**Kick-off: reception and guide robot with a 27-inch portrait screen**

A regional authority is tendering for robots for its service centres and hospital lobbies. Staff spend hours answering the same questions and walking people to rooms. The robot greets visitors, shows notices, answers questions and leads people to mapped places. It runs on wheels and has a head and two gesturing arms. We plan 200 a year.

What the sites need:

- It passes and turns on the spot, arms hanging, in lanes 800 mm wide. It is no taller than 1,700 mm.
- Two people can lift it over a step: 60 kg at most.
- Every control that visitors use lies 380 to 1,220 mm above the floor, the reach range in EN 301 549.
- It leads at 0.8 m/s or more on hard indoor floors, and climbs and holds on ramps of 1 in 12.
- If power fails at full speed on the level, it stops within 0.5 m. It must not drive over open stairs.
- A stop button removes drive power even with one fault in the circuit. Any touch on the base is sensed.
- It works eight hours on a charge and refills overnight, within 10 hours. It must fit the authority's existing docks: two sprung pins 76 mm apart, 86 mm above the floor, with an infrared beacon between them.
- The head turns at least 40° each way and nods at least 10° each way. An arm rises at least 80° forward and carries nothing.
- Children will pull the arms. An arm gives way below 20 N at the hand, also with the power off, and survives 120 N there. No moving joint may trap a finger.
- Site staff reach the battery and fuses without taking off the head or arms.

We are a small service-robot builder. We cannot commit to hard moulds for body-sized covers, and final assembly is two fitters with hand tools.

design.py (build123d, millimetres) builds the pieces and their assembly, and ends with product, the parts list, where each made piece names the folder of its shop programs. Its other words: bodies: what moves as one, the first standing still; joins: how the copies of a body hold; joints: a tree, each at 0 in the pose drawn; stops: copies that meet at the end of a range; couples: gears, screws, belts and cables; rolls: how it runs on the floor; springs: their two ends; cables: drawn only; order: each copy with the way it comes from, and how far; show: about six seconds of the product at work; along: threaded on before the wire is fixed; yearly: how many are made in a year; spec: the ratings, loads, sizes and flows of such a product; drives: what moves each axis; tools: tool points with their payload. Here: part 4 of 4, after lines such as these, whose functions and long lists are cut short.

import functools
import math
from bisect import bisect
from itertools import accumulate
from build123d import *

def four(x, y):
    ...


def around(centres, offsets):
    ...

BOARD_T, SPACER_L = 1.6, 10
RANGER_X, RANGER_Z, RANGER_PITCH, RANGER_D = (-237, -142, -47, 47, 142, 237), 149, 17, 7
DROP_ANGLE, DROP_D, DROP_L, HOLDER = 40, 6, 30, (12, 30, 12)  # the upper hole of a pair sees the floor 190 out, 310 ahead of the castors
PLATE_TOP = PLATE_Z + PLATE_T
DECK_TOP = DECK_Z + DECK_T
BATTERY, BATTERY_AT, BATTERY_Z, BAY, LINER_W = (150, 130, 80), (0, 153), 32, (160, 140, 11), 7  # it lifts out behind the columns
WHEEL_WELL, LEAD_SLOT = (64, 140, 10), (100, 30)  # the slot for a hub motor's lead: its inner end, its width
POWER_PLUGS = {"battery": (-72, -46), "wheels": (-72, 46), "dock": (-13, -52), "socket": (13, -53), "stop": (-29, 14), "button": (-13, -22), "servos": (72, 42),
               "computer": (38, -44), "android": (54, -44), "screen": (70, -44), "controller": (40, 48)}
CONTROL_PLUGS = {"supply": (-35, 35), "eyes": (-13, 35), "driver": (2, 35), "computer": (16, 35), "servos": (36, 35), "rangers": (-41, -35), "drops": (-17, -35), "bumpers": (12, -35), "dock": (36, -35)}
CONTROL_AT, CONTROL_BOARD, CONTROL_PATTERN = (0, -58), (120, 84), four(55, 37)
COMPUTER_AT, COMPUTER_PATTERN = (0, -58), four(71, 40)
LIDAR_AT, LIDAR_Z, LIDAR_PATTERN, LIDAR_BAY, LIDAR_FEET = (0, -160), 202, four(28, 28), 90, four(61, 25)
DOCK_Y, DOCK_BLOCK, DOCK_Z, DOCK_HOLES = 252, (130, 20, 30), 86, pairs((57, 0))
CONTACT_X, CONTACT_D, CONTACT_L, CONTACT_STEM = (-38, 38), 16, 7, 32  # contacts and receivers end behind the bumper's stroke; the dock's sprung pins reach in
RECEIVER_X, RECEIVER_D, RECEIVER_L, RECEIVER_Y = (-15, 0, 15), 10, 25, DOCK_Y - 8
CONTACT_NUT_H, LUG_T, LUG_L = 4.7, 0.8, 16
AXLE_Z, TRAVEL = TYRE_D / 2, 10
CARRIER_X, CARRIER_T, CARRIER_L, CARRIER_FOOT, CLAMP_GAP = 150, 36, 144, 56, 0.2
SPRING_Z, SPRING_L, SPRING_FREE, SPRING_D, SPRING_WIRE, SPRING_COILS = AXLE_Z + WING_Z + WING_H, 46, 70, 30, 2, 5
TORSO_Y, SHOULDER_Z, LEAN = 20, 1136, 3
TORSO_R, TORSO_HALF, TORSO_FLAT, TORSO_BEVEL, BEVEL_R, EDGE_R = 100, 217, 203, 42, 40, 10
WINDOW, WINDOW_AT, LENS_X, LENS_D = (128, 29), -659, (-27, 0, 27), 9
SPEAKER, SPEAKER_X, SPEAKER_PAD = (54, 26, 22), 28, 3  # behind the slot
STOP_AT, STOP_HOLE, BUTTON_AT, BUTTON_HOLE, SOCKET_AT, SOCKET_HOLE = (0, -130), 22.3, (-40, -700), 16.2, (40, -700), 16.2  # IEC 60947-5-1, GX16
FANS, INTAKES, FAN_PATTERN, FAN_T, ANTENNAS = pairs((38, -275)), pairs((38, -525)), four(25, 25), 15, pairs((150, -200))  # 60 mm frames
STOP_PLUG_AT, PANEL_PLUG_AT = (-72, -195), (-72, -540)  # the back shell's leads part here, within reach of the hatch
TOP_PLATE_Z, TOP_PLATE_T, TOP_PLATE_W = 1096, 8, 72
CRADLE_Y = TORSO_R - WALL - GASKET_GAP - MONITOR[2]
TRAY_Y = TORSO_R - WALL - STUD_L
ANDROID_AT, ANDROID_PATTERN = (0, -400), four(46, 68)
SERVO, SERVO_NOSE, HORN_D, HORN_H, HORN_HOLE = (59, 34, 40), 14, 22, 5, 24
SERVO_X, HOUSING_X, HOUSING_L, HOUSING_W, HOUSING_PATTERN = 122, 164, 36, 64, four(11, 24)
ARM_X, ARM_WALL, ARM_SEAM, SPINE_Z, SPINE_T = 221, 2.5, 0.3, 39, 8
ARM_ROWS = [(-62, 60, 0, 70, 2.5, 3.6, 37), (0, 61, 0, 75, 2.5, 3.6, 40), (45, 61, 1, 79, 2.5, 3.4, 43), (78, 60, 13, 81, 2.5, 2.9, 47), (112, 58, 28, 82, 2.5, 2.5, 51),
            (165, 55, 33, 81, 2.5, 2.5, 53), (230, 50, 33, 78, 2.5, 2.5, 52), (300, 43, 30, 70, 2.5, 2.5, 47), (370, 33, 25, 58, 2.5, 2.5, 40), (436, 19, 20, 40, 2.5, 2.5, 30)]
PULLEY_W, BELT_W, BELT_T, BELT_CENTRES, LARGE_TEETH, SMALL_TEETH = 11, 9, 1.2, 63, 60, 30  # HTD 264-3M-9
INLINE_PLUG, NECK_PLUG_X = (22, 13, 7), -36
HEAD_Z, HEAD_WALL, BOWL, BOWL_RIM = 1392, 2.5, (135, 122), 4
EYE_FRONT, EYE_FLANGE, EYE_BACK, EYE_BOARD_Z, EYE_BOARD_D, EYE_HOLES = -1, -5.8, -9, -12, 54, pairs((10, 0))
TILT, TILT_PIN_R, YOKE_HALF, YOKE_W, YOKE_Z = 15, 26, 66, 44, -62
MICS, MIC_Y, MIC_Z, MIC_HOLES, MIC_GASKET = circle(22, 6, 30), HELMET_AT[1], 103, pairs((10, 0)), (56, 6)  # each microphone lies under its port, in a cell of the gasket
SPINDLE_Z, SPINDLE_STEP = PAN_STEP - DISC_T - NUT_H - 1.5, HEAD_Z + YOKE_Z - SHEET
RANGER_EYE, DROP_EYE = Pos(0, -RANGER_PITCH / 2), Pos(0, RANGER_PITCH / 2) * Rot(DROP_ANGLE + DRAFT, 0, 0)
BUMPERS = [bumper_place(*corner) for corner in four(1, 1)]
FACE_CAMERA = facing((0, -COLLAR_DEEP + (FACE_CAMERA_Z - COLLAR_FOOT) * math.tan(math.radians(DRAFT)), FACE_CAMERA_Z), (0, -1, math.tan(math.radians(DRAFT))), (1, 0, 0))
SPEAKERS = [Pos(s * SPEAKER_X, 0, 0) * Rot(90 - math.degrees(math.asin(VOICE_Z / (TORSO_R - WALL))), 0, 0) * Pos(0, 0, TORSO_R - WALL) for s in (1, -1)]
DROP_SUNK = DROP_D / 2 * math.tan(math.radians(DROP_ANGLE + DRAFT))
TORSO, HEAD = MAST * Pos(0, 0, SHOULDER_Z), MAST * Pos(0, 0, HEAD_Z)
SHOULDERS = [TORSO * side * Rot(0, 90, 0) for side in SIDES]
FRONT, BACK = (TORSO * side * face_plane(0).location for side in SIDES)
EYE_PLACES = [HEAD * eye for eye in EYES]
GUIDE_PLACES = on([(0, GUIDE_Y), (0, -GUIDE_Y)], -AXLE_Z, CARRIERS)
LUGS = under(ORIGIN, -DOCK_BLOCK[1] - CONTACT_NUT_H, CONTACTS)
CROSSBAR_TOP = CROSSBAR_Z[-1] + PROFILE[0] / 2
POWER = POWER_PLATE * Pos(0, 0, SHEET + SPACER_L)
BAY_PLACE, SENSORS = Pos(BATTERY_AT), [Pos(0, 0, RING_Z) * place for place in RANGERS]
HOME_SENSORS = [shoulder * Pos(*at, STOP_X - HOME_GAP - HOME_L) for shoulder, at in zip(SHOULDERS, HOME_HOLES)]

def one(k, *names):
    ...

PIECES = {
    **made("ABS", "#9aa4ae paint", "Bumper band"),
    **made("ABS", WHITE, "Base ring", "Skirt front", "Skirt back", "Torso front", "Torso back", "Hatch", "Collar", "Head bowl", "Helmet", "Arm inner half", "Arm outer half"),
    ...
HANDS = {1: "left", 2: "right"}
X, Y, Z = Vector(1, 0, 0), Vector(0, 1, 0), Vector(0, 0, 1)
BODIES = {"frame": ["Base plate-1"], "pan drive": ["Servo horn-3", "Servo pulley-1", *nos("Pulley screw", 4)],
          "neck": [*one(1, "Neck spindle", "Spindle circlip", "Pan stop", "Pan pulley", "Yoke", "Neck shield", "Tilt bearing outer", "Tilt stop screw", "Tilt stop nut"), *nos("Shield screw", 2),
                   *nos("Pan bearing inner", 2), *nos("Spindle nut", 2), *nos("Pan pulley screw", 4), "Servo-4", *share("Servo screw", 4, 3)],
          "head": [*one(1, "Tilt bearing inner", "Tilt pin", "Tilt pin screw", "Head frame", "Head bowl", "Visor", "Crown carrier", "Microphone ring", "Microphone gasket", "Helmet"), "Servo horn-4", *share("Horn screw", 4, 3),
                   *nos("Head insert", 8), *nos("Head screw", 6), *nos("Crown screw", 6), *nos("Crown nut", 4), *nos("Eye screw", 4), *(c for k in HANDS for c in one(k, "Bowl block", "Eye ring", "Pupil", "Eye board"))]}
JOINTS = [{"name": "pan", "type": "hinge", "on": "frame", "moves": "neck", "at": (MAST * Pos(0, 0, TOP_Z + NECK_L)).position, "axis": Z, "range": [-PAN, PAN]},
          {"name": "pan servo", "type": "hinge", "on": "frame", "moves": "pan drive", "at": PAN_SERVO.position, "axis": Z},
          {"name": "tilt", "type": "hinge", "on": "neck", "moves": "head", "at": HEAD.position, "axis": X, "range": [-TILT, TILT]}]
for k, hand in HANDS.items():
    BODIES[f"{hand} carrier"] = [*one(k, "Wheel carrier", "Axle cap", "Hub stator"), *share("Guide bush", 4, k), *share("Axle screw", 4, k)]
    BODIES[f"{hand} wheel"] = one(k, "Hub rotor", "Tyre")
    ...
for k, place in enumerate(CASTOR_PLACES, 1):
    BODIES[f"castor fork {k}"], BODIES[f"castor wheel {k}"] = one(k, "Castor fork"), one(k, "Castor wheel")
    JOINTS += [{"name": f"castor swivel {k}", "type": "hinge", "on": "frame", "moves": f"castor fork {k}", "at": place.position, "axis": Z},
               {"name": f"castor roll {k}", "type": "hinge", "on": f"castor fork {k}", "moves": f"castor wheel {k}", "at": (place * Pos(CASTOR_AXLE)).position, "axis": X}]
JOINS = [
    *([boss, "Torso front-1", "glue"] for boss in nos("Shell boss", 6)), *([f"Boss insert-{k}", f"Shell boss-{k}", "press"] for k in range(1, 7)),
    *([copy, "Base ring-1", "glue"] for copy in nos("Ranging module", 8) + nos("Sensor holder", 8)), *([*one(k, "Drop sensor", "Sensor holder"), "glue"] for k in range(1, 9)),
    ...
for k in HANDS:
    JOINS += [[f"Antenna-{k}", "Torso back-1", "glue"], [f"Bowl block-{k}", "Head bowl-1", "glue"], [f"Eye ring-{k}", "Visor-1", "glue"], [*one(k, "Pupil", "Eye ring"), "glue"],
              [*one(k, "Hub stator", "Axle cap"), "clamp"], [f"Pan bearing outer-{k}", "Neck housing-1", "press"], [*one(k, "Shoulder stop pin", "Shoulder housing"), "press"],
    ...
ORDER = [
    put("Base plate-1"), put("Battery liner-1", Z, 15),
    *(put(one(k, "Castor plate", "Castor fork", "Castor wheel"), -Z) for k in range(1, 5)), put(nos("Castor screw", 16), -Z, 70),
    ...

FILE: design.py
# Rails
#   25.2 V, 30 A fuse: battery > power board. A 29.7 V, 4 A charger feeds it from the dock contacts or the socket, each through two diodes, and a 7.5 A fuse.
#   25.2 V, 20 A peak, behind both stop relays: power board > wheel driver > both hub motors (phases, brake coil, Hall sensors and encoder in one lead).
#   12 V, 5 A, behind both stop relays and a 5 A fuse: power board > the four servos, chained; their RS-485 pair comes from the controller.
#   12 V, 5 A, behind a 5 A fuse and the power button: navigation computer, screen, Android board (which feeds both fans and both speakers).
#   5 V, 3 A, behind the same: controller board > eight ranging modules, eight drop sensors, four bumper switches, three dock receivers, two home sensors, both eye boards.
#   USB: navigation computer > lidar, depth camera, controller; Android board > face camera, microphone ring, touch. CAN: controller > wheel driver.
#   After a reset on the screen the controller tries each relay alone, reads the wheels' supply to find a welded one, and charges it through a resistor before the second closes.
#   It reads both charge inputs. The charger's plug bridges the socket's third pin to minus, which holds the first relay open without the controller.
#   After a shoulder's clutch has slipped, the home sensor tells on which side of hanging the arm is; the servo turns it to the stop's edge and takes that as zero.
def lead(d, colour, *corners):
    """A cable along straight runs and round bends. A corner is a point on the frame, or (body, point)."""
    bodies, points = zip(*((c[0], Vector(c[1])) if isinstance(c, tuple) and isinstance(c[0], str) else ("frame", Vector(c)) for c in corners))
    ways = [(b - a).normalized() for a, b in zip(points, points[1:])]
    through = [[bodies[0], points[0], ways[0]]]
    for k, (before, after) in enumerate(zip(ways, ways[1:]), 1):
        room = min((points[k] - points[j]).length * (0.95 if j in (0, len(ways)) else 0.48) for j in (k - 1, k + 1))
        cut = min(max(5 * d * math.tan(math.radians(before.get_angle(after)) / 2), 2 * d), room)
        through += [[bodies[k], points[k] - before * cut, before], [bodies[k], points[k] + after * cut, after]]
    return {"d": d, "finish": f"{colour} rubber", "through": through + [[bodies[-1], points[-1], ways[-1]]]}


def spot(frame, x, y, z):
    return (frame * Pos(x, y, z)).position


def power(name, out=32, shift=0):
    """A socket of the power board, and the corner behind it."""
    x, y = POWER_PLUGS[name]
    return [spot(POWER, x + shift, y, z) for z in (BOARD_T + 1, out)]


def control(name, rise, shift=0):
    """A socket of the controller, and the corner above it."""
    (x, y), = around([CONTROL_AT], [CONTROL_PLUGS[name]])
    return upright(x + shift, y, DECK_TOP + SPACER_L + BOARD_T + 1, rise)


def upright(x, y, *heights):
    return [(x, y, z) for z in heights]


def back(*points):
    return [spot(BACK, *p) for p in points]


def android_top(x, along):
    return back((x, ANDROID_AT[1] + 69, 63), (x, along, 63))


def computer(x, z=PLATE_TOP + 22):
    """A port, and the corner under the deck's cable way."""
    return [(x, COMPUTER_AT[1] + 55, z), (x, TORSO_Y + 4, z)]


def into_guides(x, y):
    """From before the power plate to behind the crossbars."""
    return [(x, TORSO_Y + 4, 352), (x, y, 402)]


def torso_lead(name, x, y, out=32):
    """From the power board up into the cable guides."""
    socket, corner = power(name, out)
    return [socket, corner, (corner.X, corner.Y, 395), (x, y, 470)]


def under_deck(name, shift, side, end, lane):
    """From the controller down a side's window, and along under the deck toward the front (end -1) or the back."""
    x, rise = side * (108 + 3 * lane), 256 + 3 * lane + 18 * (end > 0)
    return [*control(name, rise, shift), *upright(x, -55 + 18 * end, rise, 198), (x, end * 185, 198)]


def ranger_back(k, x):
    return [spot(SENSORS[k] * RANGER_EYE, x, 0, z) for z in (-15.3, -30)]


def along_ring(side):
    return [(side * 244, y, RANGER_Z - RANGER_PITCH / 2) for y in (-side * 130, side * 150)]


def inline_plug(at, side, out, y=0):
    """One end of a plug on the electronics tray, and the corner before it."""
    return back(*((at[0] + side * (INLINE_PLUG[0] / 2 + far), at[1] + y, TRAY_Y + INLINE_PLUG[2] / 2) for far in (0, out)))


def up_the_spindle(x, y, top):
    return [(x, TORSO_Y + y, SPINDLE_Z - 30), ("neck", (x, TORSO_Y + y, top))]


def neck_plug(side, k):
    return [(NECK_PLUG_X + side * out, TORSO_Y + 2.5 * k, PLUG_Z) for out in (INLINE_PLUG[0] / 2, INLINE_PLUG[0] + 2 * side * k)]


DRIVER_TOP, SERVO_BACK, PLUG_Z = PLATE_TOP + 31, SERVO_X - SERVO[2], CROSSBAR_TOP + INLINE_PLUG[2] / 2
EYE_WIRES = [(s + pin / 2, colour, eye, pin) for s, eye in zip((1, -1), EYE_PLACES) for colour, pin in (("red", 1), ("black", -1))]
DROP_WAYS = [(-1, -1, 2), (-1, -1, 1), (-1, -1, 0), (1, -1, 0), (1, -1, 1), (1, -1, 2), (1, 1, 3), (-1, 1, 3)]  # side, end, lane
CABLES = [
    lead(7, "red", *power("battery", 58), (62, 110, BATTERY_Z + BATTERY[2])),
    lead(7, "red", *power("wheels", 46), *upright(99, 98, 280, 140), (99, -66, 140), *upright(20, -140, 140, DRIVER_TOP)),
    *(lead(6, "black", *((f"{hand} carrier", (s * x, 0, AXLE_Z)) for x in (CARRIER_X - CARRIER_T / 2, LEAD_SLOT[0] + 11)), (s * (LEAD_SLOT[0] + 11), 0, 170), (s * (LEAD_SLOT[0] + 11), -95, 170),
           *upright(s * 55, -165, 170, DRIVER_TOP)) for hand, s in (("left", 1), ("right", -1))),
    *(lead(3, colour, *(spot(lug, 0, up, LUG_T / 2) for up in (LUG_L, rise - DOCK_Z)), (-112, 237, rise), (-112, 72, rise), (POWER_PLUGS["dock"][0] * -1 + x / 15, 72, rise), *power("dock", 34, -x / 15)[::-1])
      for x, lug, colour, rise in zip(CONTACT_X, LUGS, ("red", "black"), (120, 126))),
    lead(4, "red", *power("computer", 33), (-38, 84, 180), *computer(-48)[::-1]),
    lead(4, "red", *torso_lead("android", -44, 54), (-44, 54, 560), *back((22, -560, 65), (22, ANDROID_AT[1] - 72.5, 65))),
    lead(4, "red", *torso_lead("screen", -54, 46), (-54, 46, 620), spot(FRONT, -40, -520, CRADLE_Y)),
    lead(4, "orange", *power("controller", 24), (-40, 76, 388), (-35, -23, 388), control("supply", 0)[0]),
    lead(4, "orange", *torso_lead("servos", -62, 59, 38), (-62, 59, 900), *upright(-66, 62, 960, 1168), (-52, TORSO_Y, 1168), (-SERVO_BACK, TORSO_Y, 1168)),
    lead(3, "yellow", *torso_lead("stop", 40, 60), (40, 60, 900), *back((-40, STOP_PLUG_AT[1], 20)), *inline_plug(STOP_PLUG_AT, 1, 21)[::-1]),
    lead(3, "yellow", *inline_plug(STOP_PLUG_AT, -1, 25), *back((-108, -160, 64), (0, -160, 64), (0, STOP_AT[1] - 10, 64))),
    *(cable for name, d, x, y, at, out in (("button", 3, 34, 3, BUTTON_AT, 31), ("socket", 4, 28, -3, SOCKET_AT, 24)) for cable in (
        lead(d, "red", *torso_lead(name, x, 60), (x, 60, 560), *inline_plug(PANEL_PLUG_AT, 1, 61 - x, y)[::-1]),
        lead(d, "red", *inline_plug(PANEL_PLUG_AT, -1, out, y), *back((PANEL_PLUG_AT[0] - 11 - out, -660, 56), (at[0] - 40, at[1] + 4 * y, 40), (*at, 40), (*at, TORSO_R - 26))))),
    lead(5, "blue", *computer(20), *into_guides(20, 50), (20, 50, 560), *back((-22, -560, 65), (-22, ANDROID_AT[1] - 72.5, 65))),
    lead(4, "grey", *computer(-18), (-18, TORSO_Y + 4, 330), (-10, -25, 395), (0, -25, 476), spot(FRONT, 0, WINDOW_AT, CRADLE_Y)),
    lead(4, "grey", *computer(-32), (-32, TORSO_Y + 4, 190), (0, -50, 212), (0, LIDAR_AT[1] + 38.5, 212)),
    lead(4, "grey", *computer(10), (10, TORSO_Y + 4, 270), *control("computer", 270)[::-1]),
    lead(3, "green", *control("driver", 262), *upright(0, TORSO_Y - 4, 262, 160), *upright(-20, -140, 160, DRIVER_TOP)),
    lead(3, "green", *control("servos", 290, -3), (62, TORSO_Y + 4, 310), *into_guides(62, 59), (62, 59, 900), *upright(66, 62, 960, 1168), (52, TORSO_Y, 1168), (SERVO_BACK, TORSO_Y, 1168)),
    *(lead(2, "grey", *control("servos", 284, 4 + s), (x, TORSO_Y + 4, 304), *into_guides(x, 50), (x, 50, 900), *upright(s * 72, 62, 1040, 1160), (s * 132, 62, 1160), *(spot(sensor, 0, 0, -far) for far in (28, 0)))
      for s, x, sensor in zip((1, -1), (56, 52), HOME_SENSORS)),
    *(lead(3, "orange", (s * SERVO_BACK, TORSO_Y + 8, 1150), (s * 52, TORSO_Y + 8, 1150), *upright(s * 14 - 15, TORSO_Y + BELT_CENTRES, 1162, TOP_PLATE_Z + SERVO[2])) for s in (1, -1)),
    lead(3, "orange", (-45, TORSO_Y + BELT_CENTRES, 1120), *upright(-68, TORSO_Y + BELT_CENTRES, 1120, 1065), (-30, 52, SPINDLE_Z - 20), (2, 48, SPINDLE_Z - 30), *up_the_spindle(2, 2.5, 1372), ("neck", (YOKE_HALF - SERVO[2], TORSO_Y, 1372))),
    *(lead(1.2, colour, *control("eyes", 292 - 2 * k, 2 * k), (-30 + 1.5 * k, TORSO_Y + 4, 310), *into_guides(-30 + 1.5 * k, 45), (-48 + 1.5 * k, 43, 980), (-58 + 2 * k, 43, PLUG_Z), *neck_plug(-1, k)[::-1]) for k, colour, *_ in EYE_WIRES),
    *(lead(1.2, colour, *neck_plug(1, k), *up_the_spindle(1.5 * k, -2.5, HEAD_Z - 20), ("head", spot(HEAD, 6 * k, -30, 8)), *(("head", spot(eye, pin, 0, z)) for z in (-40, EYE_BOARD_Z - BOARD_T - 1)))
      for k, colour, eye, pin in EYE_WIRES),
    lead(3, "grey", *android_top(9, -215), (-9, 52, 950), (-9, 52, SPINDLE_Z - 36), *up_the_spindle(-2, 2.5, HEAD_Z - 20), ("head", spot(HEAD, -8, 16, 10)), *(("head", spot(HEAD, 0, 12, z)) for z in (40, MIC_Z))),
    lead(2, "grey", *android_top(27, -230), (-27, 20, 930), (-33, -27, 1000), (-33, -27, 1170), (-33, -12, 1205), (-33, -14, 1242), (-24, -53, 1222), spot(TORSO * FACE_CAMERA, -6, 0, -5)),
    lead(6, "black", *android_top(-9, -255), spot(FRONT, 9, -200, 10), spot(FRONT, 9, -200, CRADLE_Y)),
    *(lead(2, "red", *back((s * 51, -350, 59), (s * 85, -350, 62), (s * 90, y, 90), (s * 68, y, 90))) for s, (_, y) in zip((1, -1), FANS)),
    *(lead(2, "white", *back((s * 51, -335, 59), (s * 64, -325, 60), (s * 44, -270, 60), (s * 44, -255, 20)), *upright(-s * 44, -24, 940, 1130),
           *(spot(TORSO * place, 0, 0, -SPEAKER_PAD - SPEAKER[2] - out) for out in (16, 0))) for s, place in zip((-1, 1), SPEAKERS)),
    *(lead(1.2, "black", *back((s * 51, -365, 59), (s * 100, -360, 62), (x, y - 70, 92), (x, y - 38, 95.4))) for s, (x, y) in zip((1, -1), ANTENNAS)),
    lead(3, "green", *under_deck("rangers", 0, -1, 1, 0), *ranger_back(7, -3)[::-1]),
    *(lead(3, "green", *ranger_back(a, 3), *way, *ranger_back(b, -3)[::-1]) for a, way, b in ((7, along_ring(-1), 0), *((k, [], k + 1) for k in range(5)), (5, along_ring(1), 6))),
    *(lead(2, "white", *under_deck("drops", 2.5 * way[0] * (1 + way[2]), *way), *(spot(place * DROP_EYE, 0, 0, -DROP_SUNK - DROP_L - far) for far in (22, 0))) for place, way in zip(SENSORS, DROP_WAYS)),
    *(lead(2, "yellow", *under_deck("bumpers", side * (5 + 2.5 * end), side, end, 4), *(spot(place, 0, y, PLATE_TOP + z) for y, z in ((30, 50), (30, 6), (8, 6)))) for place, (side, end) in zip(BUMPERS, four(1, 1))),
    *(lead(2, "white", *under_deck("dock", x / 5, 1, 1, lane), (100, 230, 160 + 3 * lane), *upright(x, 230, 160 + 3 * lane, DOCK_Z), (x, RECEIVER_Y, DOCK_Z)) for lane, x in enumerate(RECEIVER_X)),
]

product = {
    "name": "Reception and guide robot with a 27-inch screen",
    "yearly": 200,
    "pieces": PIECES, "bodies": BODIES, "joins": JOINS, "joints": JOINTS, "order": ORDER, "cables": CABLES,
    "stops": [{"joint": f"{hand} springing", "at": at, "between": [f"Wheel carrier-{k}", f"Buffer-{2 * k - 1 + buffer}"]} for k, hand in HANDS.items() for at, buffer in ((-TRAVEL, 0), (TRAVEL, 4))],
    "springs": [{"copy": f"Wheel spring-{n}", "from": [f"{HANDS[(n + 1) // 2]} carrier", (place * Pos(0, 0, SPRING_Z)).position], "to": ["frame", (place * Pos(0, 0, SPRING_Z + SPRING_L)).position]} for n, place in enumerate(GUIDE_PLACES, 1)],
    "couples": [{"follows": "pan servo", "drive": "pan", "between": ["Servo pulley-1", "Pan pulley-1"], "belt": "Belt-1"}],
    "rolls": {"along": -Y, "wheels": [*([f"{hand} wheel", f"Tyre-{k}"] for k, hand in HANDS.items()), *([f"castor roll {k}", f"Castor wheel-{k}"] for k in range(1, 5))]},
    # The peaks of shoulders, pan and tilt are torque limits set in the servos, under their stall torque. The wheels' speed is capped in their driver, at 0.85 m/s.
    "drives": [*({"joint": f"{hand} wheel", "by": one(k, "Hub stator", "Hub rotor"), "rated": 5, "peak": 9, "speed": 695, "brake": True} for k, hand in HANDS.items()),
               *({"joint": f"{hand} shoulder", "by": one(k, "Servo", "Servo horn"), "rated": 3, "peak": 4, "speed": 45} for k, hand in HANDS.items()),
               {"joint": "pan", "by": one(3, "Servo", "Servo horn"), "rated": 1, "peak": 3, "speed": 60},  # limited by the belt
               {"joint": "tilt", "by": one(4, "Servo", "Servo horn"), "rated": 1.5, "peak": 4, "speed": 40}],
    "tools": [{"on": f"Arm outer half-{k}", "at": (SHOULDERS[k - 1] * Pos(ARM_ROWS[-1][0], 0, ARM_X + ARM_ROWS[-1][-1])).position, "payload_kg": 0} for k in HANDS],
    "show": [{"move": {"roll": 500, "pan": 35}, "seconds": 1.5}, {"move": {"pan": 0, "tilt": 12, "right shoulder": 30, "left shoulder": 30}, "seconds": 1}, {"light": True, "move": {"tilt": -8, "left shoulder": 85, "right shoulder": -15, "pan": 40}, "seconds": 1.4},
             {"move": {"pan": -40, "left shoulder": 0, "right shoulder": 85, "roll": 900}, "seconds": 2.2}, {"move": {"pan": 0, "tilt": 0, "right shoulder": 0}, "seconds": 1.9}],
    "spec": {"size": [606, 570, 1505], "grams": 48000, "volts": 25.2, "watts": 60, "run_hours": 8},
}
